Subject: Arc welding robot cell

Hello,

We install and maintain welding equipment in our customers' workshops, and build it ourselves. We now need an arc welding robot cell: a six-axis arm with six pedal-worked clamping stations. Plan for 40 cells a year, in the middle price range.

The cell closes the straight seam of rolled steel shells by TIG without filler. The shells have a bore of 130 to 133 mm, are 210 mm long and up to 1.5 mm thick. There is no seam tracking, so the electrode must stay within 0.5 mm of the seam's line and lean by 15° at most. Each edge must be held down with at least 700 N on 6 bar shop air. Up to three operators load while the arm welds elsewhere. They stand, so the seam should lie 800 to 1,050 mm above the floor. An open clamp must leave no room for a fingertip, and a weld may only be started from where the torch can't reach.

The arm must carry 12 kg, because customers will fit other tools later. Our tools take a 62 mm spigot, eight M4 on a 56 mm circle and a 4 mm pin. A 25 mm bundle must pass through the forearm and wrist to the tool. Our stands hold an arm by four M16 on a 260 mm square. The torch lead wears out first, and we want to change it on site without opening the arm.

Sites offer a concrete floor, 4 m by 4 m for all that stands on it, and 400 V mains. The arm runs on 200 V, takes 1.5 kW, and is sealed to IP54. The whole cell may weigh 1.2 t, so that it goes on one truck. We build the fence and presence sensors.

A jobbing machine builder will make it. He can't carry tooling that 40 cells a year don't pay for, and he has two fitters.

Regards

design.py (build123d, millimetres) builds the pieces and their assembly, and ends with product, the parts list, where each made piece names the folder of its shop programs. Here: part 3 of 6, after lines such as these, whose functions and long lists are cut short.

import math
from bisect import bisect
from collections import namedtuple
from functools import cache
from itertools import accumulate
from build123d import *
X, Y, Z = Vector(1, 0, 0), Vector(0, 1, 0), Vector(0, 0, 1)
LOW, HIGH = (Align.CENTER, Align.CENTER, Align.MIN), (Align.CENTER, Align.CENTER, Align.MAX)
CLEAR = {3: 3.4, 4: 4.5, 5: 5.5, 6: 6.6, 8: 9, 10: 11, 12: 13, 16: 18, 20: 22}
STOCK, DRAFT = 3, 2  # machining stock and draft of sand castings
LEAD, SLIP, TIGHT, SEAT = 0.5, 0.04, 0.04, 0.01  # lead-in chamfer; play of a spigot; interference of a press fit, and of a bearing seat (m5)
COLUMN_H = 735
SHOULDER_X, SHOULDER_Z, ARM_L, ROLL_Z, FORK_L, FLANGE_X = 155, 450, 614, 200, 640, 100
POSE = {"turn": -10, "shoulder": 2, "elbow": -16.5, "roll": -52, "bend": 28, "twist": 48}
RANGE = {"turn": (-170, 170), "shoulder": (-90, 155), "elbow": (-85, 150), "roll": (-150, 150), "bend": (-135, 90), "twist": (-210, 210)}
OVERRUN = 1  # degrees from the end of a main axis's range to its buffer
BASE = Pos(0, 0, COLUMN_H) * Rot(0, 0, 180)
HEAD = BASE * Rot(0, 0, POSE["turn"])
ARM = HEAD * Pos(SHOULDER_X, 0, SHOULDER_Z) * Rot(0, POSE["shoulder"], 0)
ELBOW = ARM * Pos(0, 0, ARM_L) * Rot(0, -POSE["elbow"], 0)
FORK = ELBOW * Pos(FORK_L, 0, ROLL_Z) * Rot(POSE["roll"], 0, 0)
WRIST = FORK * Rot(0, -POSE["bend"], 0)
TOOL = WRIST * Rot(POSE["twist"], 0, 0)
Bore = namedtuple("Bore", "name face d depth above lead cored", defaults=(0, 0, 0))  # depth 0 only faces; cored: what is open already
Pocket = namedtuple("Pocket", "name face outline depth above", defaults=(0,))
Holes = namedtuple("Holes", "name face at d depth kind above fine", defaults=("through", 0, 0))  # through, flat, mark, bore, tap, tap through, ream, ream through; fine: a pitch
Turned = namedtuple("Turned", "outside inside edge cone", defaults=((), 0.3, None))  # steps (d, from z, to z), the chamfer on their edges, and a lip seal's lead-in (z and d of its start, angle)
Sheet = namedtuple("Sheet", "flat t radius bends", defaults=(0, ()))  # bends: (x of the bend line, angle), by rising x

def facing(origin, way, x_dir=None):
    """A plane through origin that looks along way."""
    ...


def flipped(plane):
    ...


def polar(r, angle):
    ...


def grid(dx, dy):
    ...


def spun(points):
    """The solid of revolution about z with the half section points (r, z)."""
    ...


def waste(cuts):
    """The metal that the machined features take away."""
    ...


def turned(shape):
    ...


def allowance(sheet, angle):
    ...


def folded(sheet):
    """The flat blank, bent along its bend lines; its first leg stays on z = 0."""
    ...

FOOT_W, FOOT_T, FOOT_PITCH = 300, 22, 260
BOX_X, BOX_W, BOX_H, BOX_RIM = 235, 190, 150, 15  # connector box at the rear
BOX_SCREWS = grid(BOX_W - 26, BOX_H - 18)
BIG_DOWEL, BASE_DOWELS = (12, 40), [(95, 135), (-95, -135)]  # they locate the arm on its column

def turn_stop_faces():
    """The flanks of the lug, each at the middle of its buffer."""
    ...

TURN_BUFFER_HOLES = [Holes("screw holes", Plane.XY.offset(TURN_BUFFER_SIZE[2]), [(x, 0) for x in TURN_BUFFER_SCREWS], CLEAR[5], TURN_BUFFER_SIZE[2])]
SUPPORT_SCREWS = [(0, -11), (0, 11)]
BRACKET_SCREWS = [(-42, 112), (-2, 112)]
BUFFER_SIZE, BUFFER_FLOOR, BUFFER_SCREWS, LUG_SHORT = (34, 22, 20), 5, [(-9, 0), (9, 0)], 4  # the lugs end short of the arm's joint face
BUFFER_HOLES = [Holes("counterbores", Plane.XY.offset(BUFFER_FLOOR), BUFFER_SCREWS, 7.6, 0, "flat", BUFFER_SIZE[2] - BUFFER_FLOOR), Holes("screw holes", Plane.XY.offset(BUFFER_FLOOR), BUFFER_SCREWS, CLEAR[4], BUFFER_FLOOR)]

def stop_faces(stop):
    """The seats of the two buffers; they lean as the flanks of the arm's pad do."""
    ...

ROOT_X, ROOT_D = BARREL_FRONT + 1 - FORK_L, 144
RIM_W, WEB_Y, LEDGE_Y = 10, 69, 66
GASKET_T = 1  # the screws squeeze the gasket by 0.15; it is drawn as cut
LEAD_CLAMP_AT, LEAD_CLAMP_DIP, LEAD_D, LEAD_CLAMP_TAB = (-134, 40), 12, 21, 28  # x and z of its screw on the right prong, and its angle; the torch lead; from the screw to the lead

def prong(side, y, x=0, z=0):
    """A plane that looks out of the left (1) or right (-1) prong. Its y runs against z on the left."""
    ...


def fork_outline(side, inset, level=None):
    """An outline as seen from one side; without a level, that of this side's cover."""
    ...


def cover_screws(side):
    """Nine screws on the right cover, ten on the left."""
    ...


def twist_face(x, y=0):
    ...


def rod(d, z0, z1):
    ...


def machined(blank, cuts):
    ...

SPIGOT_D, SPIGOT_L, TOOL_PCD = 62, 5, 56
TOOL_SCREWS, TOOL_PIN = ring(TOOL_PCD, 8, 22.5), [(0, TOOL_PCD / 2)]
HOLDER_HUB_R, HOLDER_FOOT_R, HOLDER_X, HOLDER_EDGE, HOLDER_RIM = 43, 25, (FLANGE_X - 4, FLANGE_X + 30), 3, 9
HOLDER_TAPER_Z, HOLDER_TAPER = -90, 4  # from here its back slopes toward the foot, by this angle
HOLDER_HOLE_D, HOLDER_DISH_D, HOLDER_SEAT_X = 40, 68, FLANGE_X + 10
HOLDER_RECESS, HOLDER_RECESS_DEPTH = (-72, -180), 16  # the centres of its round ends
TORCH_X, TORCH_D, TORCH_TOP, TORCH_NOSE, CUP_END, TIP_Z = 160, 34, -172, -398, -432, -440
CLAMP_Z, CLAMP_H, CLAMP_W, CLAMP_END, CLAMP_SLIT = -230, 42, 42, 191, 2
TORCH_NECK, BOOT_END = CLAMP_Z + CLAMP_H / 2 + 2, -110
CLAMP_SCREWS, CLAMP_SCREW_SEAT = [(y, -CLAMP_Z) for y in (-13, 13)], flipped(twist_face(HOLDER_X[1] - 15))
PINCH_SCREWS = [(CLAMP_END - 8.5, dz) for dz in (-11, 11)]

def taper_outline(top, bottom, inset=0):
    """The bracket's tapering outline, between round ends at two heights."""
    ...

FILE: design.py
def torch_bracket_cuts():
    back, seat, front = flipped(twist_face(HOLDER_X[0])), twist_face(HOLDER_SEAT_X), twist_face(HOLDER_X[1])
    run, rise = polar(1, HOLDER_TAPER)
    with BuildSketch() as slope:
        Rectangle(2 * HOLDER_HUB_R + 20, -2 * CLAMP_Z)
    return [
        Bore("flange pilot", back, SPIGOT_D, FLANGE_X - HOLDER_X[0], 0, LEAD),
        Bore("centre hole", flipped(twist_face(FLANGE_X)), HOLDER_HOLE_D, HOLDER_SEAT_X - FLANGE_X + 0.5),
        Holes("clamp counterbores", CLAMP_SCREW_SEAT, CLAMP_SCREWS, 11, 0, "flat", CLAMP_SCREW_SEAT.origin.X - HOLDER_X[0]),
        Holes("clamp screws", front, [(y, -z) for y, z in CLAMP_SCREWS], CLEAR[6], HOLDER_X[1] - CLAMP_SCREW_SEAT.origin.X),
        Bore("dish", front, HOLDER_DISH_D, HOLDER_X[1] - HOLDER_SEAT_X),
        Pocket("recess", front, taper_outline(*HOLDER_RECESS, HOLDER_RIM), HOLDER_RECESS_DEPTH),
        Holes("flange screws", seat, TOOL_SCREWS, CLEAR[4], HOLDER_SEAT_X - FLANGE_X),
        Holes("flange pin", seat, TOOL_PIN, 4, HOLDER_SEAT_X - FLANGE_X, "ream through"),
        Pocket("taper", facing((HOLDER_X[0], 0, HOLDER_TAPER_Z), Vector(-run, 0, -rise)), slope.sketch, 0, 14),
    ]


@cache
def make_torch_bracket():
    with BuildPart() as bracket:
        extrude(twist_face(HOLDER_X[0]) * taper_outline(0, CLAMP_Z), amount=HOLDER_X[1] - HOLDER_X[0], dir=X)
        chamfer(bracket.edges().group_by(Axis.X)[-1], HOLDER_EDGE)
        add(waste(torch_bracket_cuts()), mode=Mode.SUBTRACT)
    return bracket.part


def clamp_outline():
    with BuildSketch() as outline:
        with Locations(((HOLDER_X[1] + CLAMP_END) / 2, 0)):
            RectangleRounded(CLAMP_END - HOLDER_X[1], CLAMP_W, 4)
    return outline.sketch

def torch_clamp_cuts():
    return [
        Bore("torch seat", Plane((TORCH_X, 0, CLAMP_Z + CLAMP_H / 2)), TORCH_D, CLAMP_H + 0.5, 0, LEAD),
        Holes("bracket screws", flipped(twist_face(HOLDER_X[1])), CLAMP_SCREWS, 6, 12, "tap"),
        Holes("pinch screw holes", prong(-1, CLAMP_W / 2, 0, CLAMP_Z), PINCH_SCREWS, CLEAR[5], CLAMP_W / 2 - 1),
        Holes("pinch screw threads", prong(1, CLAMP_W / 2, 0, CLAMP_Z), PINCH_SCREWS, 5, CLAMP_W / 2, "tap through"),
    ]


@cache
def make_torch_clamp():
    with BuildPart() as clamp:
        extrude(Plane.XY.offset(CLAMP_Z) * clamp_outline(), amount=CLAMP_H / 2, both=True)
        add(waste(torch_clamp_cuts()), mode=Mode.SUBTRACT)
        with Locations((CLAMP_END, 0, CLAMP_Z)):
            Box(2 * (CLAMP_END - TORCH_X), CLAMP_SLIT, CLAMP_H, mode=Mode.SUBTRACT)
    return clamp.part


@cache
def make_torch_body():
    return spun([(0, TORCH_NECK), (TORCH_D / 2, TORCH_NECK), (TORCH_D / 2, TORCH_NOSE + 16), (12, TORCH_NOSE), (1.2, TORCH_NOSE), (1.2, TORCH_NOSE + 60), (0, TORCH_NOSE + 60)])


@cache
def make_torch_gland():
    return turned(Turned([(TORCH_D, TORCH_NECK, TORCH_TOP - 14), (TORCH_D - 4, TORCH_TOP - 14, TORCH_TOP)], (), 1))


@cache
def make_torch_boot():
    """It takes the end of the lead's wrap, and keeps the lead from kinking at the gland."""
    return spun([(0, TORCH_TOP), (TORCH_D / 2 + 1, TORCH_TOP), (TORCH_D / 2 + 1, TORCH_TOP + 25), (LEAD_D / 2 + 2, BOOT_END), (0, BOOT_END)])


@cache
def make_torch_cup():
    return spun([(10.5, TORCH_NOSE), (10.5, CUP_END + 16), (7, CUP_END), (5, CUP_END), (8, CUP_END + 16), (8, TORCH_NOSE)])


# ---------------------------------------------------------------- Sheet metal on the arm
PLATE_T, SOCKETS_X, SOCKET_CUT, SOCKET_SCREWS = 4.76, (52, -22), (35, 66), grid(32, 83)  # connector plate, with the cut-outs of housing size 10B
EARTH_SCREW, BOARD_X = (-60, -45), sum(SOCKETS_X) / 2
BOARD_SIZE, BOARD_T, BOARD_SCREWS, BOARD_POST = (28, 100), 1.6, [(0, -45), (0, 45)], 10  # battery board
CELL_AT, CELL_PEGS, PEG_D = (4.5, 18), [(6, -2.75), (-6, -49.23)], 2.64  # holder of an AA cell
# Harness supports. foot: from the screws to the bend; bridges: (across, height, angle to the foot) of the signal, power and torch bundles.
# A pull of 200 N on the last bridge gives 140 MPa at most.
Support = namedtuple("Support", "name t radius width foot bridges")
ARM_ANGLE = Support("Harness support", 4.76, 5, 40, 13, ((0, 25, 0), (0, 40, 0), (0, 64, 0)))
HEAD_ANGLE = ARM_ANGLE._replace(name="Head support", bridges=(*ARM_ANGLE.bridges[:2], (0, 88, -45)))  # it leads the torch lead out, clear of the connector box
ELBOW_ANGLE = Support("Elbow support", 4.76, 5, 50, 16, ((0, 62, -45), (0, 86, -45), (0, 132, -45)))  # the slanted bridges let the loops bow out over the hub
POST_ANGLE = Support("Harness post", 3.04, 3.04, 64, 10.7, ((-18, 32, 90), (18, 32, 90)))
ROLL_ANGLE = Support("Rear cable holder", 3.04, 3.04, 40, 10.7, ((-8, 50, 90), (8, 50, 90)))
YELLOW_T, YELLOW_W, YELLOW_H, YELLOW_WING = 4.76, 80, 178, 58


def gasket_sheet(side):
    with BuildSketch() as flat:
        add(fork_outline(side, 0))
        add(fork_outline(side, RIM_W), mode=Mode.SUBTRACT)
        with Locations(cover_screws(side)):
            Circle(CLEAR[4] / 2, mode=Mode.SUBTRACT)
    return Sheet(flat.sketch, GASKET_T)


@cache
def make_left_gasket():
    return folded(gasket_sheet(1))


@cache
def make_right_gasket():
    return folded(gasket_sheet(-1))


def connector_plate_sheet():
    with BuildSketch() as flat:
        RectangleRounded(BOX_W - 10, BOX_H - 4, 6)
        with Locations(BOX_SCREWS):
            Circle(CLEAR[5] / 2, mode=Mode.SUBTRACT)
        with Locations([(x, 0) for x in SOCKETS_X]):
            RectangleRounded(*SOCKET_CUT, 2, mode=Mode.SUBTRACT)
    return Sheet(flat.sketch, PLATE_T)


PLATE_HOLES = [
    Holes("socket screws", Plane.XY.offset(PLATE_T), [(x + dx, y) for x in SOCKETS_X for dx, y in SOCKET_SCREWS], 4, PLATE_T, "tap through"),
    Holes("board posts", Plane((BOARD_X, 0, PLATE_T)), BOARD_SCREWS, 3, PLATE_T, "tap through"),
    Holes("earth screw", Plane.XY.offset(PLATE_T), [EARTH_SCREW], 5, PLATE_T, "tap through"),
]


@cache
def make_connector_plate():
    return machined(folded(connector_plate_sheet()), PLATE_HOLES)


@cache
def make_base_socket():
    with BuildPart() as socket:
        with BuildSketch():
            RectangleRounded(43, 93, 4)
            with Locations(SOCKET_SCREWS):
                Circle(CLEAR[4] / 2, mode=Mode.SUBTRACT)
        extrude(amount=4)
        with BuildSketch():
            RectangleRounded(43, 73, 4)
        extrude(amount=26)
        with BuildSketch():
            RectangleRounded(SOCKET_CUT[0] - 2, SOCKET_CUT[1] - 2, 3)
        extrude(amount=-8)
    return socket.part


@cache
def make_battery_board():
    with BuildPart() as board:
        with BuildSketch():
            Rectangle(*BOARD_SIZE)
            with Locations(BOARD_SCREWS):
                Circle(1.6, mode=Mode.SUBTRACT)
            with Locations(CELL_AT), Locations(CELL_PEGS):
                Circle(PEG_D / 2, mode=Mode.SUBTRACT)
        extrude(amount=BOARD_T)
    return board.part


@cache
def standoff(d, af, length, stud):
    """Hexagon, with a stud below z = 0 and a thread in its top."""
    with BuildPart() as post:
        with BuildSketch():
            RegularPolygon(af / 2, 6, major_radius=False)
        extrude(amount=length)
        Cylinder(d / 2, stud, align=HIGH)
        with Locations((0, 0, length)):
            Cylinder(d / 2, 2 * d + 1, align=HIGH, mode=Mode.SUBTRACT)
    return post.part


def upright(t, bend_x, height):
    """Where, in the flat, a point lies that stands height over the foot on a leg that is bent up at bend_x."""
    return bend_x + allowance(Sheet(None, t, t), 90) / 2 + height - 2 * t


def support_sheet(support):
    """An angle with a bridge for each bundle's cable tie: one over the other, or abreast for bundles that rise."""
    sheet = Sheet(None, support.t, support.radius)
    bend, slot = allowance(sheet, 90), 4.6 if support.t > 5 else 3.4
    at = lambda height: support.foot + bend + height - support.radius - support.t
    with BuildSketch() as flat:
        with Locations((-10, 0)):
            RectangleRounded(at(support.bridges[-1][1] + 14) + 10, support.width, 4, align=(Align.MIN, Align.CENTER))
        with Locations(SUPPORT_SCREWS):
            Circle(CLEAR[6] / 2, mode=Mode.SUBTRACT)
        with Locations([Location((at(height), across), rise) for across, height, rise in support.bridges]):
            with GridLocations(slot + 4.4, 0, 2, 1):
                SlotOverall(12, slot, rotation=90, mode=Mode.SUBTRACT)
    return sheet._replace(flat=flat.sketch, bends=[(support.foot + bend / 2, 90)])


@cache
def make_harness_support():
    return folded(support_sheet(ARM_ANGLE))


@cache
def make_head_support():
    return folded(support_sheet(HEAD_ANGLE))


@cache
def make_elbow_support():
    return folded(support_sheet(ELBOW_ANGLE))


@cache
def make_harness_post():
    return folded(support_sheet(POST_ANGLE))


@cache
def make_rear_cable_holder():
    return folded(support_sheet(ROLL_ANGLE))


SADDLE_L, SADDLE_H = 20, 7


@cache
def make_tie_saddle():
    with BuildPart() as saddle:
        with BuildSketch():
            with Locations((SADDLE_L / 2, 0)):
                RectangleRounded(SADDLE_L + 16, 12, 3)
            Circle(CLEAR[5] / 2, mode=Mode.SUBTRACT)
        extrude(amount=2)
        with Locations((SADDLE_L, 0, 0)):
            Box(14, 8, SADDLE_H, align=LOW)
        with Locations((SADDLE_L, 0, 2)):
            Box(8, 12, 3, align=LOW, mode=Mode.SUBTRACT)
    return saddle.part


@cache
def make_lead_clamp():
    """Its screw lies at the origin."""
    centre = (-LEAD_CLAMP_TAB, LEAD_D / 2 + 2)
    with BuildPart() as guide:
        with BuildSketch(Plane.YZ):
            with Locations((-LEAD_CLAMP_TAB, 0)):
                Rectangle(LEAD_CLAMP_TAB + 14, 2, align=(Align.MIN, Align.MIN))
            with Locations(centre):
                Circle(LEAD_D / 2 + 2)
                Circle(LEAD_D / 2, mode=Mode.SUBTRACT)
        extrude(amount=6, both=True)
        Cylinder(CLEAR[5] / 2, 4, mode=Mode.SUBTRACT)
    return guide.part


def transport_bracket_sheet():
    bend_x = 24
    at = lambda height: upright(YELLOW_T, bend_x, height)
    half, top = YELLOW_W / 2, at(YELLOW_H)
    with BuildSketch() as flat:
        Polygon((-14, -half), (at(112), -half), (top - 10, -half - YELLOW_WING), (top + 10, -half - YELLOW_WING), (top - 6, half), (-14, half), align=None)
        fillet(flat.vertices(), 6)
        with Locations([(0, way * (BRACKET_SCREWS[1][0] - BRACKET_SCREWS[0][0]) / 2) for way in (-1, 1)]):
            Circle(CLEAR[8] / 2, mode=Mode.SUBTRACT)
        with Locations((top - 26, half - 18), (at(84), 0)):
            Circle(CLEAR[10] / 2, mode=Mode.SUBTRACT)
    return Sheet(flat.sketch, YELLOW_T, YELLOW_T, [(bend_x, 90)])


@cache
def make_transport_bracket():
    return folded(transport_bracket_sheet())


# ---------------------------------------------------------------- Column
COLUMN_W, COLUMN_WALL, COLUMN_R, COLUMN_PLATE_T, FLOOR_PLATE_W, CAP_PLATE_W = 220, 8, 20, 25.4, 560, 320
CAP_T = 23  # the welded column is stress-relieved; only then is its top faced, tapped and reamed
COLUMN_L = COLUMN_H - COLUMN_PLATE_T - CAP_T


def box_tube(w, h, wall, r, length):
    with BuildPart() as tube:
        with BuildSketch():
            RectangleRounded(w, h, r)
            RectangleRounded(w - 2 * wall, h - 2 * wall, r - wall, mode=Mode.SUBTRACT)
        extrude(amount=length)
    return tube.part


def plain_sheet(w, h, t, r=0, holes=()):
    """A rectangle about the origin, with holes (x, y, d)."""
    with BuildSketch() as flat:
        RectangleRounded(w, h, r) if r else Rectangle(w, h)
        for x, y, d in holes:
            with Locations((x, y)):
                Circle(d / 2, mode=Mode.SUBTRACT)
    return Sheet(flat.sketch, t)


COLUMN_TUBE = (COLUMN_W, COLUMN_W, COLUMN_WALL, COLUMN_R, COLUMN_L)
COLUMN_SADDLE_Z = 125  # the torch lead rises from a tie here
COLUMN_TUBE_HOLES = [Holes("saddle screw", facing((0, COLUMN_W / 2, 0), Y, -X), [(0, COLUMN_SADDLE_Z)], 5, COLUMN_WALL, "tap through")]


@cache
def make_column_tube():
    return machined(box_tube(*COLUMN_TUBE), COLUMN_TUBE_HOLES)


def floor_plate_sheet():
    return plain_sheet(FLOOR_PLATE_W, FLOOR_PLATE_W, COLUMN_PLATE_T, 15)


ARM_SADDLES, STATION_SADDLES = [(215, 170), (255, 170), (0, 240)], [(190, -170), (120, 225), (120, 255)]  # for their cables
FLOOR_PLATE_HOLES = [Holes("anchor holes", Plane.XY.offset(COLUMN_PLATE_T), grid(FLOOR_PLATE_W - 80, FLOOR_PLATE_W - 80), CLEAR[20], COLUMN_PLATE_T),
                     Holes("saddle screws", Plane.XY.offset(COLUMN_PLATE_T), ARM_SADDLES + STATION_SADDLES, 5, 10, "tap"),
                     Holes("earth screws", Plane.XY.offset(COLUMN_PLATE_T), [(265, 60), (265, -60)], 5, 10, "tap")]


@cache
def make_floor_plate():
    return machined(folded(floor_plate_sheet()), FLOOR_PLATE_HOLES)


def cap_plate_sheet():
    return plain_sheet(CAP_PLATE_W, CAP_PLATE_W, COLUMN_PLATE_T, 10, [(0, 0, 60)])


def cap_plate_cuts():
    top = Plane.XY.offset(CAP_T)
    with BuildSketch() as seat:
        Rectangle(CAP_PLATE_W + 10, CAP_PLATE_W + 10)
    return [Pocket("robot's seat", top, seat.sketch, 0, STOCK), Holes("robot bolts", top, grid(FOOT_PITCH, FOOT_PITCH), 16, CAP_T, "tap through"), Holes("dowels", top, BASE_DOWELS, BIG_DOWEL[0] - 0.03, CAP_T, "ream through")]


@cache
def make_cap_plate():
    return machined(folded(cap_plate_sheet()), cap_plate_cuts())


@cache
def diamond_pin(d, length, shank, play=0):
    """Its head is relieved along x, toward the round dowel or pilot, so that their pitch may be 0.1 out."""
    with BuildPart() as pin:
        add(turned(Turned([(d, 0, shank), (d - play, shank, length)])))
        with BuildSketch(Plane.XY.offset(shank)):
            Circle(d)
            Polygon((0.4 * d, 0), (0, 0.6 * d), (-0.4 * d, 0), (0, -0.6 * d), align=None, mode=Mode.SUBTRACT)
        extrude(amount=length, mode=Mode.SUBTRACT)
    return pin.part


# ---------------------------------------------------------------- Station: origin on the floor under the middle of its door, +y toward the robot
STATION_PAIRS = [(0, [(-687, -973), (-193, -973)]), (-90, [(-1231, 615), (-1231, 23)]), (180, [(-255, 1390), (-855, 1390)])]  # heading; left and right station
CABINET_W, CABINET_D, CABINET_H, TOP_T = 420, 370, 630, 9.53
LEG_W, RAIL_W, TUBE_WALL, TUBE_R, SKIRT_Z = 60, 40, 3, 5, 120
PAD_SIZE, PAD_SHIFT = (84, 130), 26
FRAME_H = CABINET_H - TOP_T
OPENING_Z = (SKIRT_Z + RAIL_W, FRAME_H - LEG_W)
OPENING_H, OPENING_W, OPENING_D = OPENING_Z[1] - OPENING_Z[0], CABINET_W - 2 * LEG_W, CABINET_D - 2 * LEG_W
PANEL_T, DOOR_GAP, DOOR_STOP_W = 1.9, 3, 20
LEG_TUBE = (LEG_W, LEG_W, TUBE_WALL, TUBE_R, FRAME_H - TOP_T)
CROSS_RAIL = (LEG_W, RAIL_W, TUBE_WALL, TUBE_R, OPENING_W)
SIDE_RAIL = (LEG_W, RAIL_W, TUBE_WALL, TUBE_R, OPENING_D)
LOCK_X, LOCK_D, LOCK_AF, LOCK_L = -102, 19, 16, LEG_W + 0.6  # the usual 19 x 16 cut-out of a cam lock; the cam passes behind the leg
HINGE_D, HINGE_L, HINGE_PITCH = 10, 28, 220
RAMP_W, RAMP_T, RAMP_ANGLE, RAMP_LIP, RAMP_L = 350, 6.35, 27, 40, 228
VALVE_AT, VALVE_SCREWS = 72, [(0, -42), (0, 42)]
RAMP_TIES, RAMP_TIE_Y, TIE_PITCH = (-26, -40, -54), -140, 14  # bridges for the hoses' ties
RAMP_SLOT_AT, RAMP_SLOT = (-30, 96), (40, 14)  # the hand valve's supply dives under the cabinet here
PANEL_TIES, TIE_SLOT = (-130, 150), (12, 5)  # it climbs the back panel, tied at two heights
RISER_W, RISER_D, RISER_H, RISER_T, RISER_Y = 300, 200, 75, 7.94, 190
BED_Z, BED_T, HEAD_W, HEAD_Y, TONGUE_W, TONGUE_Y = CABINET_H + RISER_H, 15.88, 330, (75, 305), 260, 26
BED_SCREWS, STUD_PITCH, STUD_Y, STUD_L = grid(146, 110), 200, 56, 200
WALL_T, SHELF_Z, SHELF_W = 15.88, 948, 84
WALL_H, WALL_L = SHELF_Z - BED_Z - BED_T, HEAD_Y[1] - HEAD_Y[0]
MANDREL_D, MANDREL_WALL, MANDREL_Z, MANDREL_L, MANDREL_LEAD = 127, 12, 857, 270, 2
# The stations take rolled shells of 130 to 133 bore, 210 long and to 1.5 thick. The bar is crowned to their radius, and ramped at the mouth.
BAR_W, BAR_T, BAR_Y, BAR_PROUD, BAR_RAMP = 30, 8, (-129, 113), 1.5, (14, 15)  # from the seam's middle; the ramp's length and angle
BAR_SCREWS, BAR_SCREW_SEAT = [(-9, -109), (9, -35), (-9, 35), (9, 107)], 2.5
CROWN_R, SHELL_L, SHELL_T = MANDREL_D / 2 + BAR_PROUD, 210, 1.5
END_STOP_R, END_STOP_T = 75, 9.53  # a half collar under the mandrel
# The setting blade is stood in the root groove by hand, against its left wall, so that its right flank lies on the seam's line. The shell's right edge is turned against it
# and clamped; then the blade is laid back on the bed, and the left edge is butted and clamped. Nothing stands in or under the seam
BLADE_SIZE = (40, 220, 4)
ROOT_GROOVE = (2 * BLADE_SIZE[2], 0.8)  # width and depth of the groove under the seam
SEAM_Z, SEAM_Y = MANDREL_Z + MANDREL_D / 2 + BAR_PROUD, 150
STROKE, LIFT = 25, 6
RAM_X, GUIDE_PITCH, GUIDE_D, GUIDE_L = 118, 116, 20, 190
BUSH_D, BUSH_L, BUSH_HEAD = 26, 76, (36, 6)  # the finger's edge lies under 1.5 bush lengths beside the cylinder
# The press closes a bush's bore by 0.015, and the chrome adds 0.02 to the ground rod: 0.065 of play is left, enough for a jaw 45 K warmer than its shelf.
BUSH_TIGHT, GUIDE_PLAY, GUIDE_SEAT = 0.02, 0.1, (24, 0.4)  # both rods' seats are spot-faced in one set-up after bending and welding: diameter, depth
JAW_T, JAW_R, JAW_L, JAW_OUT, JAW_WEB, JAW_TIP, JAW_DROP = 7.94, 10, 210, 140, 78, 14, 52
FINGER_L, FINGER_W, FINGER_H, FINGER_T, FINGER_GAP, FINGER_SCREWS = 230, 48, 34, 8, 8, (-56, 56)
PRESSURE_X, PRESSURE_PITCH, PRESSURE_SCREW = 40, 56, (10, 30)  # four screws with lock nuts bear on the finger's back, and even out its pressure along the seam
FINGER_R = CROWN_R + SHELL_T + 3.5  # the sole follows the shell out to the heel, and clears one of 133 bore
GUARD_T, GUARD_Z = 3.04, (-2, 40)  # a strip on the jaw's web keeps fingertips out from below: thickness, and heights over the jaw's underside
FINGER_SCREW_X = FINGER_GAP + FINGER_W - 6  # two screws hold its heel to the jaw, and the pressure screws tip its edge down about the heel
JAW_Z = SEAM_Z + LIFT + FINGER_T - JAW_DROP  # the underside of the open jaw
RAM_W, RAM_L, RAM_PITCH, RAM_PORTS = 65, 70, 46.5, (14, 60)  # compact cylinder, bore 50, to ISO 21287
ROD_END = JAW_Z + JAW_T - SHELF_Z - WALL_T
RAM_SCREWS = grid(RAM_PITCH, RAM_PITCH)
EARTH_AT, LUG_T = (WALL_L / 2 - 25, 45), 2
SWITCH_SIZE, SWITCH_Z = (5, 6, 26), 31  # in a sensor groove, where the piston stands when the jaw is shut
SENSOR_BOX, SENSOR_BOX_Y, SENSOR_BOX_Z, SENSOR_LUGS = (24, 110, 22), 118, 817, [(0, -63), (0, 63)]  # one for each pair, between its heads
BOX_SOCKETS = (42, 22, 2, -18, -42)  # heights of four switches' sockets and the controller's
HAND_VALVE_SIZE, HAND_VALVE_Y, HAND_VALVE_Z = (70, 54, 26), 150, 820  # for the left jaw, inside the head's left wall
HAND_VALVE_PORTS, KNOB_D, KNOB_OUT, KNOB_STROKE, SPOOL_D = {"P": -18, "A": 0, "B": 18}, 28, 40, 6, 8
HAND_VALVE_TAPS = Holes("fixing threads", facing((0, 0, 0), -Z), [(-20, 0), (20, 0)], 5, 11)
BACK_HOLE_D, BACK_HOLE_X, BACK_SADDLE_Z = 30, -117, MANDREL_Z + 36  # the way of its hoses
TOP_HOLES = [(way * x, y - CABINET_D / 2, 10) for way in (-1, 1) for x, y in ((STUD_PITCH / 2, 14), (140, 80))]
STUD_WASHER = (21, 60, 4)  # ISO 7093


@cache
def make_leg():
    return box_tube(*LEG_TUBE)


@cache
def make_cross_rail():
    return box_tube(*CROSS_RAIL)


@cache
def make_side_rail():
    return box_tube(*SIDE_RAIL)


def foot_sheet():
    return plain_sheet(*PAD_SIZE, TOP_T, 4, [(0, 22 - PAD_SIZE[1] / 2, 14), (0, PAD_SHIFT, 10)])  # anchor hole, and the leg's vent


@cache
def make_foot():
    return folded(foot_sheet())


def table_top_sheet():
    return plain_sheet(CABINET_W, CABINET_D, TOP_T, TUBE_R, [(way * STUD_PITCH / 2, STUD_Y - CABINET_D / 2, CLEAR[20]) for way in (-1, 1)] + TOP_HOLES)


@cache
def make_table_top():
    return folded(table_top_sheet())


def side_panel_sheet():
    return plain_sheet(OPENING_D, OPENING_H, PANEL_T)


@cache
def make_side_panel():
    return folded(side_panel_sheet())


def back_panel_sheet():
    with BuildSketch() as flat:
        Rectangle(OPENING_W, OPENING_H)
        with Locations([(BACK_HOLE_X, z) for z in PANEL_TIES]):
            with GridLocations(TIE_PITCH, 0, 2, 1):
                SlotOverall(*TIE_SLOT, rotation=90, mode=Mode.SUBTRACT)
    return Sheet(flat.sketch, PANEL_T)


@cache
def make_back_panel():
    return folded(back_panel_sheet())


def lock_section(play=0):
    with BuildSketch() as section:
        Circle(LOCK_D / 2 + play)
        Rectangle(LOCK_AF + 2 * play, 2 * LOCK_D, mode=Mode.INTERSECT)
    return section.sketch


def door_sheet():
    with BuildSketch() as flat:
        RectangleRounded(OPENING_W - 2 * DOOR_GAP, OPENING_H - 2 * DOOR_GAP, 3)
        with Locations((LOCK_X, 0)):
            add(lock_section(0.15), mode=Mode.SUBTRACT)
    return Sheet(flat.sketch, PANEL_T)


@cache
def make_door():
    return folded(door_sheet())


def door_stop_sheet():
    return plain_sheet(DOOR_STOP_W, 50, RAMP_T)


@cache
def make_door_stop():
    return folded(door_stop_sheet())


@cache
def hinge_half(way):
    """A weld-on flag hinge: the lower half (1) carries the pin, the upper (-1) the socket."""
    with BuildPart() as half:
        with BuildSketch():
            Circle(HINGE_D / 2)
            with Locations((way * 10, HINGE_D / 2 - 1)):
                Rectangle(18, 3)
        extrude(amount=-way * HINGE_L)
        Cylinder(2.5 if way > 0 else 2.55, 18 if way > 0 else 19, align=LOW, mode=Mode.ADD if way > 0 else Mode.SUBTRACT)
    return half.part


@cache
def make_lock_housing():
    """z = 0 is the door's face."""
    with BuildPart() as housing:
        Cone(15, 13, 6, align=LOW)
        extrude(lock_section(), amount=LOCK_L, dir=-Z)
        Hole(6.05)
    return housing.part


@cache
def make_lock_spindle():
    with BuildPart() as spindle:
        add(rod(12, -LOCK_L - 0.05, 8))
        Box(8, 8, LOCK_L + 3, align=HIGH)
        with Locations((0, 0, 6.05)):
            Cylinder(9, 4, align=LOW)
        with Locations((0, 0, 10)):
            Box(2, 9, 6, mode=Mode.SUBTRACT)
    return spindle.part


@cache
def make_lock_cam():
    with BuildPart() as cam:
        with BuildSketch(Plane.XY.offset(-LOCK_L - 0.05)):
            with Locations((-27, 0)):
                SlotOverall(74, 18)
            Rectangle(8, 8, mode=Mode.SUBTRACT)
        extrude(amount=-3)
    return cam.part


RAMP_BEND = Sheet(None, RAMP_T, 8)


def pedal_plate_sheet():
    """The sloping plate is the first leg; the lip is bent down against the cabinet's legs."""
    with BuildSketch() as flat:
        with Locations((-RAMP_L, 0)):
            RectangleRounded(RAMP_L + RAMP_LIP + 12, RAMP_W, 3, align=(Align.MIN, Align.CENTER))
        with Locations((RAMP_TIES[1], RAMP_TIE_Y)):
            with GridLocations(TIE_PITCH, 0, len(RAMP_TIES) + 1, 1):
                SlotOverall(*TIE_SLOT, rotation=90, mode=Mode.SUBTRACT)
        with Locations(RAMP_SLOT_AT):
            SlotOverall(*RAMP_SLOT, rotation=90, mode=Mode.SUBTRACT)
    return RAMP_BEND._replace(flat=flat.sketch, bends=[(allowance(RAMP_BEND, RAMP_ANGLE + 90) / 2, -RAMP_ANGLE - 90)])


RAMP_HOLES = [Holes("valve screws", Plane((-VALVE_AT, 0, RAMP_T)), VALVE_SCREWS, 6, RAMP_T, "tap through"),
              Holes("corner holes", Plane((-14, 0, RAMP_T)), [(0, way * (RAMP_W / 2 - 13)) for way in (-1, 1)], CLEAR[10], RAMP_T)]


@cache
def make_pedal_plate():
    return machined(folded(pedal_plate_sheet()), RAMP_HOLES)


VALVE_SIZE, PEDAL_L, PEDAL_PIVOT, PEDAL_SWING = (76, 66, 58), 100, (-44, 32), 15
VALVE_PORTS = {"P": (20, 18), "A": (-20, 18), "B": (-20, 42)}  # y and z on the rear face
VALVE_SLOPE = (14, 18)  # run and fall of the housing's nose
VALVE_NOSE = facing(((VALVE_SLOPE[0] - VALVE_SIZE[0]) / 2, 0, VALVE_SIZE[2] - VALVE_SLOPE[1] / 2), Vector(-VALVE_SLOPE[1], 0, VALVE_SLOPE[0]), Y)
FITTING_D, FITTING_L = 14, 20


@cache
def valve_body(tee):
    """The pedal points to -x; three push-in fittings stand on the rear face. A branch of the supply feeds the hand valve, and a tee passes it on to the neighbour."""
    length, width, height = VALVE_SIZE
    with BuildPart() as valve:
        Box(length, width, height, align=LOW)
        split(bisect_by=flipped(VALVE_NOSE))
        fillet([edge for edge in valve.edges() if edge.center().Z > height - VALVE_SLOPE[1] + 1], 4)
        with Locations(VALVE_NOSE):
            Box(38, 9, 2, mode=Mode.SUBTRACT)  # the rating plate's recess
        with BuildSketch():
            SlotOverall(width + 36, 20, rotation=90)
            with Locations((-75, 0)):
                RectangleRounded(100, width - 10, 8)
            with Locations(VALVE_SCREWS):
                Circle(CLEAR[6] / 2, mode=Mode.SUBTRACT)
        extrude(amount=5)
        with Locations([(PEDAL_PIVOT[0], way * (width / 2 - 2), PEDAL_PIVOT[1]) for way in (-1, 1)]):
            Box(14, 4, 16)
        add(Solid.make_cylinder(2.5, width, facing((PEDAL_PIVOT[0], -width / 2, PEDAL_PIVOT[1]), Y)))
        add([Solid.make_cylinder(FITTING_D / 2, FITTING_L, facing((length / 2, y, z), X)) for y, z in VALVE_PORTS.values()])
        add(Solid.make_cylinder(FITTING_D / 2 - 1, FITTING_L, facing((length / 2 + FITTING_L / 2, *VALVE_PORTS["P"]), Y)))
        if tee:
            add(Solid.make_cylinder(FITTING_D / 2 - 0.5, FITTING_L, Plane((length / 2 + FITTING_L / 2, *VALVE_PORTS["P"]))))
    return valve.part


@cache
def make_valve_pedal():
    x, z = PEDAL_PIVOT
    width = VALVE_SIZE[1] - 8.2
    with BuildPart() as pedal:
        with BuildSketch(Plane.XY.offset(z + 5)):
            with Locations((x - PEDAL_L / 2, 0)):
                RectangleRounded(PEDAL_L, width, 8)
        extrude(amount=-10)
        fillet(pedal.edges().group_by(Axis.Z)[-1], 3)
        with Locations((x - 42, 0, z + 5)):
            Box(22, 16, 12, mode=Mode.SUBTRACT)  # the latch's window
        with Locations((x - 47, 0, z - 1)):
            Box(10, 14, 9, align=LOW)
        add(Solid.make_cylinder(5.5, width, facing((x, -width / 2, z), Y)))
        add(Solid.make_cylinder(2.55, width, facing((x, -width / 2, z), Y)), mode=Mode.SUBTRACT)
    return pedal.part


HAND_VALVE_FRONT = facing((-HAND_VALVE_SIZE[0] / 2, 0, HAND_VALVE_SIZE[2] - 8), -X)


@cache
def make_hand_valve():
    """It lies on z = 0, with its knob toward -x and three push-in fittings toward +x."""
    length, _, height = HAND_VALVE_SIZE
    with BuildPart() as valve:
        Box(*HAND_VALVE_SIZE, align=LOW)
        fillet(valve.edges().filter_by(Axis.X), 2)
        add([Solid.make_cylinder(FITTING_D / 2, FITTING_L, facing((length / 2, y, height / 2), X)) for y in HAND_VALVE_PORTS.values()])
        add(HAND_VALVE_FRONT * turned(Turned([(SPOOL_D + 3.1, -30 - KNOB_STROKE, -6), (SPOOL_D + 0.1, -6, 0)], (), 0)), mode=Mode.SUBTRACT)
        add(waste([HAND_VALVE_TAPS]), mode=Mode.SUBTRACT)
    return valve.part


@cache
def make_valve_knob():
    """With its spool; z = 0 is the valve's front."""
    with BuildPart() as knob:
        add(turned(Turned([(SPOOL_D + 3, -30, -6), (SPOOL_D, -6, KNOB_OUT - 12), (KNOB_D, KNOB_OUT - 12, KNOB_OUT)], (), 0)))
        fillet(knob.edges().group_by(Axis.Z)[-1], 5)
    return knob.part


RISER_BEND = Sheet(None, RISER_T, JAW_R)


def riser_sheet():
    """A channel; its first leg is one of the uprights."""
    corner, bend = RISER_T + JAW_R, allowance(RISER_BEND, 90)
    leg, web = RISER_H - corner, RISER_W - 2 * corner
    with BuildSketch() as flat:
        Rectangle(2 * leg + web + 2 * bend, RISER_D, align=(Align.MIN, Align.CENTER))
    return RISER_BEND._replace(flat=flat.sketch, bends=[(leg + bend / 2, 90), (leg + web + 1.5 * bend, 90)])


RISER_HOLES = [Holes("bed screws", facing((RISER_H, 0, RISER_W / 2), X, Z), BED_SCREWS, 8, RISER_T, "tap through")]


@cache
def make_riser():
    return machined(folded(riser_sheet()), RISER_HOLES)


def bed_sheet():
    with BuildSketch() as flat:
        with Locations((0, sum(HEAD_Y) / 2)):
            Rectangle(HEAD_W, WALL_L)
        with Locations((0, HEAD_Y[0])):
            RectangleRounded(TONGUE_W, 2 * (HEAD_Y[0] - TONGUE_Y), 16)
        with Locations((-STUD_PITCH / 2, STUD_Y), (STUD_PITCH / 2, STUD_Y)):
            Circle(CLEAR[20] / 2, mode=Mode.SUBTRACT)
    return Sheet(flat.sketch, BED_T)


BED_HOLES = [Holes("screw holes", Plane((0, RISER_Y, BED_T)), BED_SCREWS, CLEAR[8], BED_T)]


@cache
def make_head_bed():
    return machined(folded(bed_sheet()), BED_HOLES)


def head_side_sheet():
    return plain_sheet(WALL_L, WALL_H, WALL_T)


SIDE_HOLES = [Holes("return lead screw", Plane.XY.offset(WALL_T), [EARTH_AT], 8, WALL_T, "tap through"),
              Holes("sensor box screws", Plane((SENSOR_BOX_Y - sum(HEAD_Y) / 2, SENSOR_BOX_Z - SHELF_Z + WALL_H / 2, WALL_T)), SENSOR_LUGS, 5, WALL_T, "tap through"),
              Holes("hand valve screws", Plane((HAND_VALVE_Y - sum(HEAD_Y) / 2, HAND_VALVE_Z - SHELF_Z + WALL_H / 2, WALL_T)), HAND_VALVE_TAPS.at, CLEAR[5], WALL_T)]


@cache
def make_head_side():
    return machined(folded(head_side_sheet()), SIDE_HOLES)


def head_back_sheet():
    return plain_sheet(HEAD_W - 2 * WALL_T, WALL_H, WALL_T, 0, [(BACK_HOLE_X, HAND_VALVE_Z - SHELF_Z + WALL_H / 2, BACK_HOLE_D)])


BACK_HOLES = [Holes("saddle screw", Plane.XY.offset(WALL_T), [(-SADDLE_L, BACK_SADDLE_Z - SHELF_Z + WALL_H / 2)], 5, WALL_T, "tap through")]


@cache
def make_head_back():
    return machined(folded(head_back_sheet()), BACK_HOLES)


def shelf_sheet():
    """Its origin lies on the cylinder's axis."""
    with BuildSketch() as flat:
        with Locations((HEAD_W / 2 - SHELF_W / 2 - RAM_X, sum(HEAD_Y) / 2 - SEAM_Y - 5)):
            RectangleRounded(SHELF_W, WALL_L + 10, 3)
        Circle(11, mode=Mode.SUBTRACT)
        with Locations(GUIDES):
            Circle(BUSH_D / 2 - 2, mode=Mode.SUBTRACT)
    return Sheet(flat.sketch, WALL_T)


GUIDES = [(0, way * GUIDE_PITCH / 2) for way in (-1, 1)]
SHELF_HOLES = [*[Bore("bush seat", Plane((x, y, WALL_T)), BUSH_D, WALL_T + 0.5, 0, LEAD, BUSH_D - 4) for x, y in GUIDES], Holes("cylinder screws", Plane.XY.offset(WALL_T), RAM_SCREWS, 6, WALL_T, "tap through")]


@cache
def make_head_shelf():
    return machined(folded(shelf_sheet()), SHELF_HOLES)


BAR_SEAT = facing((0, SEAM_Y, SEAM_Z - BAR_T - MANDREL_Z), Z)
MANDREL_Y = (HEAD_Y[1] - WALL_T - MANDREL_L, HEAD_Y[1] - WALL_T)


def mandrel_cuts():
    with BuildSketch() as groove:
        with Locations((0, sum(BAR_Y) / 2 - 2)):
            RectangleRounded(BAR_W + 0.1, BAR_Y[1] - BAR_Y[0] + 22, 8)
    wall = MANDREL_WALL - BAR_T + BAR_PROUD + 1.5
    return [Pocket("backing bar groove", BAR_SEAT, groove.sketch, 0, BAR_T), Holes("backing bar screws", BAR_SEAT, BAR_SCREWS, 4, wall, "tap through")]


@cache
def make_mandrel():
    with BuildPart() as mandrel:
        with BuildSketch(facing((0, MANDREL_Y[0], 0), Y)):
            Circle(MANDREL_D / 2)
            Circle(MANDREL_D / 2 - MANDREL_WALL, mode=Mode.SUBTRACT)
        extrude(amount=MANDREL_L)
        chamfer(mandrel.edges().group_by(Axis.Y)[0], MANDREL_LEAD)
        add(waste(mandrel_cuts()), mode=Mode.SUBTRACT)
    return mandrel.part


def end_stop_sheet():
    with BuildSketch() as flat:
        Circle(END_STOP_R)
        Circle(MANDREL_D / 2, mode=Mode.SUBTRACT)
        split(bisect_by=Plane.ZX.offset(5))
    return Sheet(flat.sketch, END_STOP_T)


@cache
def make_end_stop():
    return folded(end_stop_sheet())


BAR_HOLES = [Holes("counterbores", Plane.XY.offset(BAR_SCREW_SEAT), BAR_SCREWS, 8, 0, "flat", BAR_T - BAR_SCREW_SEAT), Holes("screw holes", Plane.XY.offset(BAR_SCREW_SEAT), BAR_SCREWS, CLEAR[4], BAR_SCREW_SEAT)]
FINGER_HOLES = [Holes("screw threads", Plane.XY.offset(FINGER_T), [(-FINGER_SCREW_X, y) for y in FINGER_SCREWS], 5, 7.5, "tap")]


def bar_section():
    with BuildSketch() as section:
        Rectangle(BAR_W, BAR_T + 1, align=(Align.CENTER, Align.MIN))
        with Locations((0, BAR_T - CROWN_R)):
            Circle(CROWN_R, mode=Mode.INTERSECT)
    return section.sketch


def backing_bar_cuts():
    length, angle = BAR_RAMP
    with BuildSketch() as groove:
        with Locations((0, sum(BAR_Y) / 2)):
            Rectangle(ROOT_GROOVE[0], BAR_Y[1] - BAR_Y[0] + 20)
    with BuildSketch() as ramp:
        Rectangle(BAR_W + 20, 2 * length + 8)
    return [Pocket("root groove", Plane.XY.offset(BAR_T), groove.sketch, ROOT_GROOVE[1]), *BAR_HOLES, Pocket("ramp", Plane(Pos(0, BAR_Y[0] + length, BAR_T) * Rot(angle, 0, 0)), ramp.sketch, 0, 4)]


@cache
def make_backing_bar():
    with BuildPart() as bar:
        extrude(facing((0, BAR_Y[1], 0), -Y) * bar_section(), amount=BAR_Y[1] - BAR_Y[0], dir=-Y)
        add(waste(backing_bar_cuts()), mode=Mode.SUBTRACT)
    return bar.part


def finger_section():
    """The origin is the crown of the bar, on which the shut finger bears with its inner edge."""
    centre = math.sqrt(CROWN_R**2 - FINGER_GAP**2) - math.sqrt(FINGER_R**2 - FINGER_GAP**2) - CROWN_R
    with BuildSketch() as section:
        with Locations((-FINGER_GAP, FINGER_T)):
            Rectangle(FINGER_W, FINGER_H, align=Align.MAX)
        with Locations((0, centre)):
            Circle(FINGER_R, mode=Mode.SUBTRACT)
    return section.sketch


@cache
def make_finger():
    with BuildPart() as finger:
        extrude(Plane.XZ * finger_section(), amount=FINGER_L / 2, both=True)
        add(waste(FINGER_HOLES), mode=Mode.SUBTRACT)
    return finger.part


@cache
def make_setting_blade():
    with BuildPart() as blade:
        Box(*BLADE_SIZE, align=LOW)
    return blade.part


def jaw_sheet():
    """A cranked plate. Its origin lies under the cylinder's axis, and +x points to the seam."""
    bend = allowance(RISER_BEND, 90)
    first = RAM_X - JAW_WEB - JAW_R
    second = first + bend + JAW_DROP - JAW_T - 2 * JAW_R
    with BuildSketch() as flat:
        with Locations((RAM_X - JAW_OUT, 0)):
            RectangleRounded(JAW_OUT - RAM_X + second + bend + JAW_WEB - JAW_T - JAW_R - JAW_TIP, JAW_L, 4, align=(Align.MIN, Align.CENTER))
    return Sheet(flat.sketch, JAW_T, JAW_R, [(first + bend / 2, 90), (second + bend / 2, -90)])


ROD_SEATS = Holes("guide rod seats", Plane.XY.offset(JAW_T - GUIDE_SEAT[1]), GUIDES, GUIDE_SEAT[0], 0, "flat", 1)
JAW_HOLES = [
    Holes("guide rod holes", Plane.XY.offset(JAW_T), GUIDES, CLEAR[12], JAW_T),  # the rods find their bushes before the nuts are tightened
    Holes("piston rod screw", Plane.XY.offset(JAW_T), [(0, 0)], CLEAR[10], JAW_T),
    Holes("finger screws", Plane.XY.offset(JAW_DROP + JAW_T), [(RAM_X - FINGER_SCREW_X, y) for y in FINGER_SCREWS], CLEAR[5], JAW_T),
    Holes("pressure screws", Plane.XY.offset(JAW_DROP + JAW_T), [(RAM_X - PRESSURE_X, PRESSURE_PITCH * (k - 1.5)) for k in range(4)], PRESSURE_SCREW[0], JAW_T, "tap through"),
]


@cache
def make_jaw():
    return machined(folded(jaw_sheet()), [*JAW_HOLES, ROD_SEATS])


GUARD_SEAT = facing((RAM_X - JAW_WEB + JAW_T, 0, sum(GUARD_Z) / 2), X)


def jaw_guard_sheet():
    return plain_sheet(JAW_L, GUARD_Z[1] - GUARD_Z[0], GUARD_T, 3)


@cache
def make_jaw_guard():
    return folded(jaw_guard_sheet())


GUIDE_THREAD, GUIDE_RELIEF = (12, -21, -3), (9.4, -3, 0)
GUIDE_ROD = Turned([GUIDE_THREAD, GUIDE_RELIEF, (GUIDE_D - GUIDE_PLAY, 0, GUIDE_L)], (), 1)


@cache
def make_guide_rod():
    return turned(GUIDE_ROD)


@cache
def make_guide_bush():
    d, height = BUSH_HEAD
    return turned(Turned([(BUSH_D + BUSH_TIGHT, height - BUSH_L, 0), (d, 0, height)], [(GUIDE_D, height - BUSH_L, height)]))

@cache
def make_ram_body():
    """z = 0 is the face that the rod leaves, downward; the ports look along +y."""
    with BuildPart() as barrel:
        with BuildSketch():
            RectangleRounded(RAM_W, RAM_W, 7)
            with Locations(grid(RAM_PITCH, RAM_PITCH)):
                Circle(CLEAR[6] / 2, mode=Mode.SUBTRACT)
            with Locations(*grid(RAM_W, 20), (-10, -RAM_W / 2), (10, -RAM_W / 2)):
                Rectangle(6, 6, mode=Mode.SUBTRACT)  # sensor grooves
        extrude(amount=RAM_L)
        add(spun([(0, 0), (8.05, 0), (8.05, 17), (25, 17), (25, 30 + STROKE), (0, 30 + STROKE)]), mode=Mode.SUBTRACT)
        add([Solid.make_cylinder(FITTING_D / 2, FITTING_L, facing((0, RAM_W / 2, z), Y)) for z in RAM_PORTS])
    return barrel.part


@cache
def make_ram_rod():
    return spun([(0, ROD_END + 16), (5, ROD_END + 16), (5, ROD_END), (8, ROD_END), (8, 18 + STROKE), (24.95, 18 + STROKE), (24.95, 30 + STROKE), (0, 30 + STROKE)])


@cache
def make_jaw_switch():
    with BuildPart() as switch:
        Box(*SWITCH_SIZE, align=(Align.MIN, Align.CENTER, Align.MIN))
    return switch.part


@cache
def make_sensor_box():
    """It lies on z = 0, with its sockets toward +x."""
    depth, height, width = SENSOR_BOX
    with BuildPart() as box:
        Box(*SENSOR_BOX, align=LOW)
        fillet(box.edges().filter_by(Axis.X).group_by(Axis.Z)[-1], 4)
        with BuildSketch():
            RectangleRounded(20, height + 32, 5)
            with Locations(SENSOR_LUGS):
                Circle(CLEAR[5] / 2, mode=Mode.SUBTRACT)
        extrude(amount=4)
        add([Solid.make_cylinder(6, 8, facing((depth / 2, y, width / 2), X)) for y in BOX_SOCKETS])
    return box.part


@cache
def push_button(collar_d, cap_d, height):
    return spun([(0, 0), (collar_d / 2, 0), (collar_d / 2, height / 2), (cap_d / 2, height / 2), (cap_d / 2, height - 2), (cap_d / 2 - 3, height), (0, height)])


# ---------------------------------------------------------------- Units that stand behind the cell
CONTROLLER, CONTROLLER_SIZE = Pos(1275, 1080, 0), (600, 520, 960)
TOP_BOX_STEPS, TOP_BOX_Y = ((-290, -165, 105), (-170, 250, 155)), (70, 330)  # the interface box on its roof: from x, to x and height of its two parts
TRANSFORMER, TRANSFORMER_SIZE = CONTROLLER * Pos(CONTROLLER_SIZE[0] / 2 + 140, 20), (280, 420, 460)  # bolted to its right wall
FILTER_SIZE, FILTER_AT = (8, 90, 470), (-CONTROLLER_SIZE[0] / 2, 80, CONTROLLER_SIZE[2] - 265)
WELDER, WELDER_SIZE = Pos(150, 1130, 0), (310, 500, 620)
WELDER_FRAME, WELDER_RECESS, WELDER_SOCKETS_Z = 28, 20, 140  # its front lies back in a guard frame
FASCIA_Z, WELDER_PANEL_Z = (535, WELDER_SIZE[2] - WELDER_FRAME), (330, 535)
WELDER_KNOBS = [(x, z) for x in (-85, -28, 28, 85) for z in (365, 425)] + [(85, 495)]
CONTROLLER_SOCKETS = [(-CONTROLLER_SIZE[0] / 2 - 20, y, 160) for y in (120, 220)]
CONTROL_SOCKETS = [(-CONTROLLER_SIZE[0] / 2 - 10, y, 110) for y in (300, 340, 380, 440)]  # the three pairs of stations and the welding source
SAFETY_SOCKETS = [(x, CONTROLLER_SIZE[1] + 10, 110) for x in (120, 40)]  # at the rear, for the start desk and the guards
PENDANT_SIZE, PENDANT_AT, PENDANT_SOCKET = (169, 314, 50), (210, 0, 515), (250, 10, 150)
PENDANT_SCREEN, PENDANT_SCREEN_Y = (116, 88), 58


@cache
def make_controller():
    w, d, h = CONTROLLER_SIZE
    with BuildPart() as cabinet:
        with Locations((0, d / 2 + 10, 70)):
            Box(w, d - 20, h - 70, align=LOW)
        fillet(cabinet.edges().filter_by(Axis.Y), 6)
        with BuildSketch(Plane.XZ):  # the door
            with Locations((0, h / 2 + 110)):
                RectangleRounded(w - 10, h - 230, 6)
        extrude(amount=-20)
        with Locations([(x, y + d / 2, 0) for x, y in grid(w - 90, d - 120)]):
            Cylinder(28, 70, align=LOW)
        with Locations([(x + 10, y, z) for x, y, z in CONTROLLER_SOCKETS]):
            Box(20, 43, 77)
        add([Solid.make_cylinder(10, 10, facing(at, X)) for at in CONTROL_SOCKETS] + [Solid.make_cylinder(14, 10, facing(PENDANT_SOCKET, Y))])
        add([Solid.make_cylinder(10, 10, facing(at, -Y)) for at in SAFETY_SOCKETS])
    return cabinet.part


@cache
def make_air_filter():
    t, w, h = FILTER_SIZE
    with BuildPart() as grille:
        Box(*FILTER_SIZE, align=(Align.MAX, Align.CENTER, Align.CENTER))
        fillet(grille.edges().filter_by(Axis.X), 5)
        with BuildSketch(Plane.YZ.offset(-t)):
            with GridLocations(0, 20, 1, h // 20 - 1):
                Rectangle(w - 20, 13)
        extrude(amount=t - 2, mode=Mode.SUBTRACT)
    return grille.part


@cache
def make_top_box():
    front, back = TOP_BOX_Y
    with BuildPart() as box:
        for x0, x1, height in TOP_BOX_STEPS:
            with Locations((x0, front, 0)):
                Box(x1 - x0, back - front, height, align=Align.MIN)
        fillet([edge for edge in box.edges().filter_by(Axis.Y) if edge.center().Z > 0], 12)
        with BuildSketch(Plane.XZ.offset(-front)):  # a lid on each part
            for x0, x1, height in TOP_BOX_STEPS:
                with Locations(((x0 + x1) / 2, height / 2)):
                    RectangleRounded(x1 - x0 - 26, height - 24, 6)
        extrude(amount=3)
    return box.part


@cache
def make_transformer():
    w, d, h = TRANSFORMER_SIZE
    with BuildPart() as case:
        with Locations((0, d / 2, 50)):
            Box(w, d, h - 50, align=LOW)
        fillet(case.edges().filter_by(Axis.Y).group_by(Axis.X)[-1], 14)
        with Locations([(0, y, 0) for y in (50, d - 50)]):
            Box(w - 40, 50, 50, align=LOW)
        with BuildSketch(Plane.XZ):  # the front cover, with its louvres
            with Locations((0, h / 2 + 25)):
                RectangleRounded(w - 30, h - 80, 8)
            with Locations([(0, z) for z in range(110, 230, 24)]):
                SlotOverall(w - 100, 10, mode=Mode.SUBTRACT)
        extrude(amount=4)
    return case.part


@cache
def make_controller_panel():
    """The dark strip on the door, with the main switch."""
    w, _, h = CONTROLLER_SIZE
    with BuildPart() as panel:
        with Locations((-w / 2 + 85, -1.5, h - 290)):
            Box(120, 3, 520)
        add(Solid.make_cylinder(36, 16, facing((-w / 2 + 85, 0, h - 190), -Y)))
        with Locations((-w / 2 + 85, -26, h - 190)):
            Box(16, 24, 80)
        with Locations([(-w / 2 + 85, -3, h - z) for z in (90, 290, 370)]):
            Box(96, 2, 70, mode=Mode.SUBTRACT)  # fields for the rating plates
    return panel.part


@cache
def make_pendant():
    """It hangs with its back, z = 0, on the controller's door."""
    w, h, t = PENDANT_SIZE
    with BuildPart() as case:
        with BuildSketch():
            with Locations((0, h / 4)):
                RectangleRounded(w, h / 2, 18)
            RectangleRounded(w - 24, h - 4, 22)
        extrude(amount=t)
        with Locations((0, PENDANT_SCREEN_Y, t)):
            Box(*PENDANT_SCREEN, 4, mode=Mode.SUBTRACT)
        with BuildSketch(Plane((0, -h / 4, t))):
            with GridLocations(18, 18, 7, 7):
                Rectangle(14, 13)
        extrude(amount=1)
    return case.part


@cache
def make_pendant_screen():
    with BuildPart() as screen:
        with Locations((0, PENDANT_SCREEN_Y, PENDANT_SIZE[2] - 2)):
            Box(*PENDANT_SCREEN, 1, align=LOW)
    return screen.part


@cache
def make_stop_button():
    return spun([(0, 0), (26, 0), (26, 3), (12, 3), (12, 18), (20, 18), (20, 28), (12, 33), (0, 34)])


@cache
def make_welder():
    w, d, h = WELDER_SIZE
    with BuildPart() as case:
        with Locations((0, (d - WELDER_RECESS) / 2, 50)):
            Box(w, d + WELDER_RECESS, h - 50, align=LOW)
        fillet(case.edges().filter_by(Axis.Y), 32)
        fillet(case.edges().group_by(Axis.Y)[0], 10)
        with BuildSketch(Plane.XZ):
            with Locations((0, h / 2 + 25)):
                Rectangle(w - 2 * WELDER_FRAME, h - 50 - 2 * WELDER_FRAME)
        extrude(amount=WELDER_RECESS, mode=Mode.SUBTRACT)
        with Locations([(x, y + d / 2, 0) for x, y in grid(w - 110, d - 90)]):
            Cylinder(22, 50, align=LOW)
        with Locations([(0, 0, z) for z in range(196, 320, 22)]):
            Box(w - 90, 12, 11, mode=Mode.SUBTRACT)  # air outlet
        with Locations([(way * w / 2, d - 130, z) for way in (-1, 1) for z in range(160, 400, 22)]):
            Box(10, 160, 11, mode=Mode.SUBTRACT)  # air inlets
        add([Solid.make_cylinder(16, 18, facing((x, 0, WELDER_SOCKETS_Z), -Y)) for x in (-90, 0, 90)])
    return case.part


@cache
def make_welder_fascia():
    """The sloping brow over the panel, with the mains switch at its left."""
    low, high = FASCIA_Z
    with BuildPart() as fascia:
        with BuildSketch(Plane.YZ):
            Polygon((0, low), (0, high), (-5, high), (2 - WELDER_RECESS, low), align=None)
        extrude(amount=WELDER_SIZE[0] / 2 - WELDER_FRAME, both=True)
        with BuildSketch(facing((-90, 0, (low + high) / 2), -Y)):
            Circle(20)
        extrude(amount=WELDER_RECESS + 2)
        with BuildSketch(fascia.faces().sort_by(Axis.Y)[0]):
            SlotOverall(36, 10, rotation=45)
        extrude(amount=12)
    return fascia.part


@cache
def make_welder_panel():
    """With the windows of the current and voltage displays."""
    low, high = WELDER_PANEL_Z
    with BuildPart() as panel:
        with BuildSketch(Plane.XZ):
            with Locations((0, (low + high) / 2)):
                Rectangle(WELDER_SIZE[0] - 2 * WELDER_FRAME, high - low)
            with Locations([(x, high - 40) for x in (-70, 15)]):
                RectangleRounded(70, 36, 4, mode=Mode.SUBTRACT)
        extrude(amount=4)
    return panel.part


@cache
def make_welder_handle():
    with BuildPart() as handle:
        with BuildSketch(Plane.XZ):
            RectangleRounded(130, 90, 20)
            RectangleRounded(86, 44, 10, mode=Mode.SUBTRACT)
            split(bisect_by=Plane.ZX)
        extrude(amount=25, both=True)
    return handle.part


# The start post stands behind the controller, outside the fence: 2430 from the turn axis, where the electrode reaches 1910 at most
START_POST, POST_TUBE, POST_FOOT_W = Pos(1515, 1900, 0), (LEG_W, LEG_W, TUBE_WALL, TUBE_R, 800), 200
DESK_SIZE, DESK_LUGS = (220, 120, 60), [(-122, 0), (122, 0)]
DESK_STOP, DESK_RESET, DESK_STARTS = (75, 26), (75, -30), [(x, y) for x in (-80, -35, 10) for y in (-25, 25)]
DESK_SOCKET = (-60, -DESK_SIZE[1] / 2 - 8, DESK_SIZE[2] / 2)
POST_TOP_HOLES = [Holes("desk screws", Plane.XY.offset(RAMP_T), DESK_LUGS, 5, RAMP_T, "tap through")]
POST_SADDLES = (560, 260)  # heights of the cable's ties
POST_TUBE_HOLES = [Holes("saddle screws", facing((0, -LEG_W / 2, 0), -Y, X), [(0, z) for z in POST_SADDLES], 5, TUBE_WALL, "tap through")]


def post_foot_sheet():
    return plain_sheet(POST_FOOT_W, POST_FOOT_W, TOP_T, 10, [(0, 0, 10), *[(x, y, CLEAR[10]) for x, y in grid(POST_FOOT_W - 44, POST_FOOT_W - 44)]])  # the tube's vent, and anchor holes


@cache
def make_post_foot():
    return folded(post_foot_sheet())


@cache
def make_post_tube():
    return machined(box_tube(*POST_TUBE), POST_TUBE_HOLES)


def post_top_sheet():
    return plain_sheet(DESK_SIZE[0] + 50, DESK_SIZE[1], RAMP_T, 6)


@cache
def make_post_top():
    return machined(folded(post_top_sheet()), POST_TOP_HOLES)


@cache
def make_start_desk():
    with BuildPart() as box:
        Box(*DESK_SIZE, align=LOW)
        fillet(box.edges().filter_by(Axis.Z), 6)
        with BuildSketch():
            RectangleRounded(DESK_SIZE[0] + 40, 20, 5)
            with Locations(DESK_LUGS):
                Circle(CLEAR[5] / 2, mode=Mode.SUBTRACT)
        extrude(amount=4)
        add(Solid.make_cylinder(6, 8, facing(DESK_SOCKET, Y)))
    return box.part


# ================================================================ Layout: where each copy sits, what it moves with, and how it goes in
# The arm's screws are of class 12.9. All screws and nuts on moving pieces get thread locker, and the faces of the grease rooms, motor cover and connector plate liquid gasket
# Dowels (m6) and seals, which are pressed in by their own oversize, are drawn at their nominal sizes
AT, BODIES, JOINS, JOINTS, STOPS = {}, {"floor": []}, [], [], []


def put(name, owner, *places):
    """Copies of a piece on a body; gives their names."""
    taken = AT.setdefault(name, [])
    names = [f"{name}-{len(taken) + k + 1}" for k in range(len(places))]
    taken += places
    BODIES.setdefault(owner, []).extend(names)
    return names


def on(frame, plane, points=((0, 0),)):
    return [frame * plane.location * Pos(x, y) for x, y in points]


def screws(d, length, owner, frame, plane, points):
    return put(f"Screw M{d}x{length}", owner, *on(frame, plane, points))


def spot(frame, *point):
    return [round(v, 3) for v in (frame * Pos(*point)).position]


def heading(frame, way):
    return [round(v, 6) for v in (frame * Pos(way)).position - frame.position]


def step(copies, frame=None, way=Z, travel=60):
    return {"put": copies} if frame is None else {"put": copies, "from": heading(frame, way), "travel": travel}


def group(name, *steps):
    return {"group": name, "steps": list(steps)}


def join(how, copies, others):
    JOINS.extend([a, b, how] for a in copies for b in others)


def hinge(name, parent, child, frame, way=Z, **more):
    if name in RANGE:
        more["range"] = [limit - POSE[name] for limit in RANGE[name]]
    JOINTS.append({"name": name, "type": "hinge", "on": parent, "moves": child, "at": spot(frame, 0, 0, 0), "axis": heading(frame, way), **more})


def bearing(name, inner, outer, place):
    return put(f"{name} inner ring", inner, place), put(f"{name} outer ring", outer, place)


WORLD = Location()
hinge("turn", "floor", "head", HEAD)
hinge("shoulder", "head", "lower arm", ARM, Y)
hinge("elbow", "lower arm", "casing", ELBOW, -Y)
hinge("roll", "casing", "upper arm", FORK * Pos(ROOT_X, 0, 0), X)
hinge("bend", "upper arm", "wrist", WRIST, -Y)
hinge("twist", "wrist", "flange", TOOL * Pos(FLANGE_X, 0, 0), X)
SERVOS = {}  # each motor's frame


def end_stops(axis, buffers, striker):
    STOPS.extend({"joint": axis, "at": limit + way * OVERRUN - POSE[axis], "between": [buffer, striker]} for buffer, limit, way in zip(buffers, RANGE[axis], (-1, 1)))


def arm_buffers(stop, owner, frame):
    """The steps that screw a buffer to each of a joint's lugs."""
    places = [frame * face.location for face in stop_faces(stop)]
    buffers = put("Buffer", owner, *places)
    end_stops(stop.axis, buffers, "Lower arm-1")
    return [step(copies, place, Z, 30) for buffer, place in zip(buffers, places) for copies in ([buffer], screws(4, 12, owner, place, BUFFER_HOLES[0].face, BUFFER_SCREWS))]


def turn_buffers(dog):
    places, holes = [BASE * face.location for face in turn_stop_faces()], TURN_BUFFER_HOLES[0]
    buffers = put("Turn buffer", "floor", *places)
    end_stops("turn", buffers, dog)
    return [step(copies, place, Z, 30) for buffer, place in zip(buffers, places) for copies in ([buffer], screws(5, 20, "floor", place, holes.face, holes.at))]
